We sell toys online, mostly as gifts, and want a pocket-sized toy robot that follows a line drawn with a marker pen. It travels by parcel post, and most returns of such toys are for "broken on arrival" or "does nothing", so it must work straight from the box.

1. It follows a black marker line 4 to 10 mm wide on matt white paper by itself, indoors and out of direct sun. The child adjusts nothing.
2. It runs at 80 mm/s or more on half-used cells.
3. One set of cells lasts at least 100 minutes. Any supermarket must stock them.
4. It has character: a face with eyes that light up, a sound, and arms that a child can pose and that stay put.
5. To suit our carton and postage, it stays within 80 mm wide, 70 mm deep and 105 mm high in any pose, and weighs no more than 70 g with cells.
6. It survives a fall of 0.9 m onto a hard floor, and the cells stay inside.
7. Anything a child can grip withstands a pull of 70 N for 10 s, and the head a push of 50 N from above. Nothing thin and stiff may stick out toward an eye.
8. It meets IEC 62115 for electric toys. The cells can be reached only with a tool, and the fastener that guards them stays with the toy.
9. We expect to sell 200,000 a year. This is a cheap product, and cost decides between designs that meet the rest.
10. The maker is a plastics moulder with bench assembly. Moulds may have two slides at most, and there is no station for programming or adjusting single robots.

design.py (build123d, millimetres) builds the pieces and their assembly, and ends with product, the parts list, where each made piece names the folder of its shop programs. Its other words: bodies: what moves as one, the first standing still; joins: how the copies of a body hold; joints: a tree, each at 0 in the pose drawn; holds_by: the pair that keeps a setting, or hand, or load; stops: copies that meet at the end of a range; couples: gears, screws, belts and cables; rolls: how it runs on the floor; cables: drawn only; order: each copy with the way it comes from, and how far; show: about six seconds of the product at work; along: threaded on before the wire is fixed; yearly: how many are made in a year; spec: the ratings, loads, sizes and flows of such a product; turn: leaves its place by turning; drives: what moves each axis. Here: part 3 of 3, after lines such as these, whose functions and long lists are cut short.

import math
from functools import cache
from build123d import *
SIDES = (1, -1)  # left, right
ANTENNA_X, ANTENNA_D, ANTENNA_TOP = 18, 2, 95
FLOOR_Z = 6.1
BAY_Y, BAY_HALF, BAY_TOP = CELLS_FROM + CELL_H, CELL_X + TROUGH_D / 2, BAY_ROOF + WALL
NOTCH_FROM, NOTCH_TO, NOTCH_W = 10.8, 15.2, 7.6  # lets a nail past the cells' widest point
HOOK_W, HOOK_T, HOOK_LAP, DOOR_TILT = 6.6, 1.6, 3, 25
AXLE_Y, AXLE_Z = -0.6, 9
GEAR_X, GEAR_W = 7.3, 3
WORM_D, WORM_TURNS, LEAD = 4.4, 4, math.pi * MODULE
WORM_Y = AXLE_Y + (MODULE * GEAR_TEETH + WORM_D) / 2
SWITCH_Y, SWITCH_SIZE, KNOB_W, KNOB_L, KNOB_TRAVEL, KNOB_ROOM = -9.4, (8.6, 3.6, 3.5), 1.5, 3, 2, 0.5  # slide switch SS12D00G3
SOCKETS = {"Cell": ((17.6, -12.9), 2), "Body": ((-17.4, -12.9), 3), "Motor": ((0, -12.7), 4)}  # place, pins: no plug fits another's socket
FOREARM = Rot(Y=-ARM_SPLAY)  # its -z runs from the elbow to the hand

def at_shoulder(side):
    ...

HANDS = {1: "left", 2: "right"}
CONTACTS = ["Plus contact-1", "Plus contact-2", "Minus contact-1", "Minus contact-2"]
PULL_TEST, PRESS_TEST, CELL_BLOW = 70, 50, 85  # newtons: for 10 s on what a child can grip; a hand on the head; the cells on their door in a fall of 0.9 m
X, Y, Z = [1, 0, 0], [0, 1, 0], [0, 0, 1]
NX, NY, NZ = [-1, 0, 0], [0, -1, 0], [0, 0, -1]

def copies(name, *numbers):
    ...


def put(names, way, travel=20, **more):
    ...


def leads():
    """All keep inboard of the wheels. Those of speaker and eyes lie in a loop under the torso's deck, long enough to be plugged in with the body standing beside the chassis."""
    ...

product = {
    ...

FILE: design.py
    # One rail from four LR44 in series: 6 V at the cells, 30 mA mean and 0.13 A at most. It comes by plug J1 through the diode D5, the resettable fuse F1
    # and the slide switch SW1, which cuts everything. Running, it is 5.2 V on new cells and 3.9 V on spent ones (1.25 V and 8 ohm each), which sag to 2.7 V
    # when both motors start; the chips work from 2 V.
    #   left and right motor, 35 mA stalled, forward only: low-side MOSFETs Q1 and Q2, plug J2
    #   speaker, 17 mA at most: the masked melody chip U2, which plays once at switching on, plug J3
    #   eye LEDs, 5 mA: straight from the switched rail, plug J3, through the neck; their red lead shares a crimp with the speaker's
    #   infrared LEDs D3 and D4, 3 mA each, and line sensors Q4 and Q5: on the main board
    # The dual comparator U1 stops a wheel while its sensor gets less than half the light of the other, whatever the cells' voltage and the paper's shade
    # A dot of glue holds each lead beside its soldered end, and is not drawn
    "cables": leads(),
    "order": [
        *[{"group": f"{hand} axle", "steps": [
            {"put": [f"Wheel-{n}"]}, put(f"Tyre-{n}", [side, 0, 0], 10), put(f"Axle-{n}", [-side, 0, 0], 10), put(f"Axle gear-{n}", [-side, 0, 0], 12)]}
          for (n, hand), side in zip(HANDS.items(), SIDES)],
        *[{"group": f"{hand} motor", "steps": [{"put": [f"Motor-{n}", f"Motor shaft-{n}"]}, put(f"Pinion-{n}", NZ, 6)]} for n, hand in HANDS.items()],
        {"group": "motor deck", "steps": [{"put": ["Gear cover-1"]}, put("@left motor", Z, 14), put("@right motor", Z, 14)]},
        {"group": "board", "steps": [
            {"put": ["Main board-1"]}, put([*copies("Infrared LED", 1, 2), *copies("Line sensor", 1, 2)], NZ, 6), put(["Power switch-1", "Switch knob-1"], NZ, 6),
            put([f"{name} socket-1" for name in SOCKETS], Z, 6)]},
        {"group": "face", "steps": [{"put": ["Visor-1"]}, put("Eye lens-1", Y), put("Eye board-1", Y, 10)]},
        {"group": "head", "steps": [
            {"put": ["Front head shell-1"]}, put("@face", Y, 25), put("Microphone boom-1", NY, 20), put(["Left ear pod-1", "Right ear pod-1"], Y, 10), put("Rear head shell-1", Y, 10)]},
        *[{"group": f"{hand} arm", "steps": [
            {"put": [f"Arm-{n}"]}, put(f"Shoulder hub-{n}", [-side, 0, 0], 12), put(f"O-ring-{n}", [-side, 0, 0], 8),
            put(f"Hand cap-{n}", list(-Plane(at_shoulder(side) * FOREARM).z_dir), 8)]} for (n, hand), side in zip(HANDS.items(), SIDES)],
        {"group": "body", "steps": [
            {"put": ["Front shell-1"]}, put("Chest strip-1", Y, 25), put("Belly plate-1", Y, 25), put("Speaker-1", Y),
            put("@head", Y, 35), put("@left arm", Y, 35), put("@right arm", Y, 45), put("Rear shell-1", Y, 25), put(copies("Screw", 1, 2, 3, 4), Y, 45)]},
        {"put": ["Chassis-1"]},
        put("Door insert-1", Z, 6), put(CONTACTS, Z),
        put(copies("Worm pin", 1, 2), Z),
        put("@left axle", Z), put("@right axle", Z),
        *[put(f"Worm-{n}", Z, 15, lead=LEAD, at=[side * GEAR_X, WORM_Y, AXLE_Z]) for n, side in zip(HANDS, SIDES)],
        put("@board", Z, 20),
        put("@motor deck", Z, 12), put(copies("Screw", 9, 10), Z),
        put([f"{name} plug-1" for name in SOCKETS], Z, 8),
        put("@body", Z, 35), put(copies("Screw", 5, 6, 7, 8), NZ, 12),
        put(copies("Cell", 2, 4), NZ, 16), put(copies("Cell", 1, 3), NZ, 16),  # a stack goes in as one, up the leaf's ramp
        {"put": ["Cell door-1"], "turn": {"at": [NOTCH_TO, BAY_Y, FLOOR_Z], "axis": NY, "angle": DOOR_TILT},
         "path": [list(Vector(-HOOK_LAP, 0, 0).rotate(Axis.Y, -DOOR_TILT)), [0, 0, -8]]},
        put("Door screw-1", NZ, 10),
    ],
    "show": [
        {"move": {"power": -KNOB_TRAVEL}, "seconds": 0.2},
        {"move": {"left shoulder": -110, "right shoulder": -55}, "seconds": 1},
        {"move": {"power": 0}, "light": True, "seconds": 0.4},
        {"move": {"roll": 110}, "light": True, "seconds": 1.1, "steady": True},
        {"move": {"left shoulder": -190, "right shoulder": 34}, "light": True, "seconds": 1},
        {"move": {"roll": 260}, "light": True, "seconds": 1.5, "steady": True},
        {"move": {"left shoulder": 0, "right shoulder": 0}, "light": True, "seconds": 1},
    ],
    "spec": {"size": [70, 60, 95], "grams": 52.5, "volts": 6, "watts": 0.2, "run_hours": 1.67, "use": "toy", "drop_mm": 900,
             "loads": [{"on": "Hand cap-1", "newtons": PULL_TEST, "way": X}, {"on": "Hand cap-2", "newtons": PULL_TEST, "way": list(-Plane(at_shoulder(-1) * FOREARM).z_dir)},
                       {"on": "Shoulder hub-1", "newtons": PULL_TEST, "way": X}, {"on": "Microphone boom-1", "newtons": PULL_TEST, "way": NY},
                       {"on": "Rear head shell-1", "newtons": PULL_TEST, "way": Z},
                       {"on": "Left ear pod-1", "newtons": PULL_TEST, "way": Z, "at": [ANTENNA_X, 0, ANTENNA_TOP]},
                       {"on": "Front head shell-1", "newtons": PRESS_TEST, "way": NZ}, {"on": "Cell door-1", "newtons": CELL_BLOW, "way": NZ}]},
}
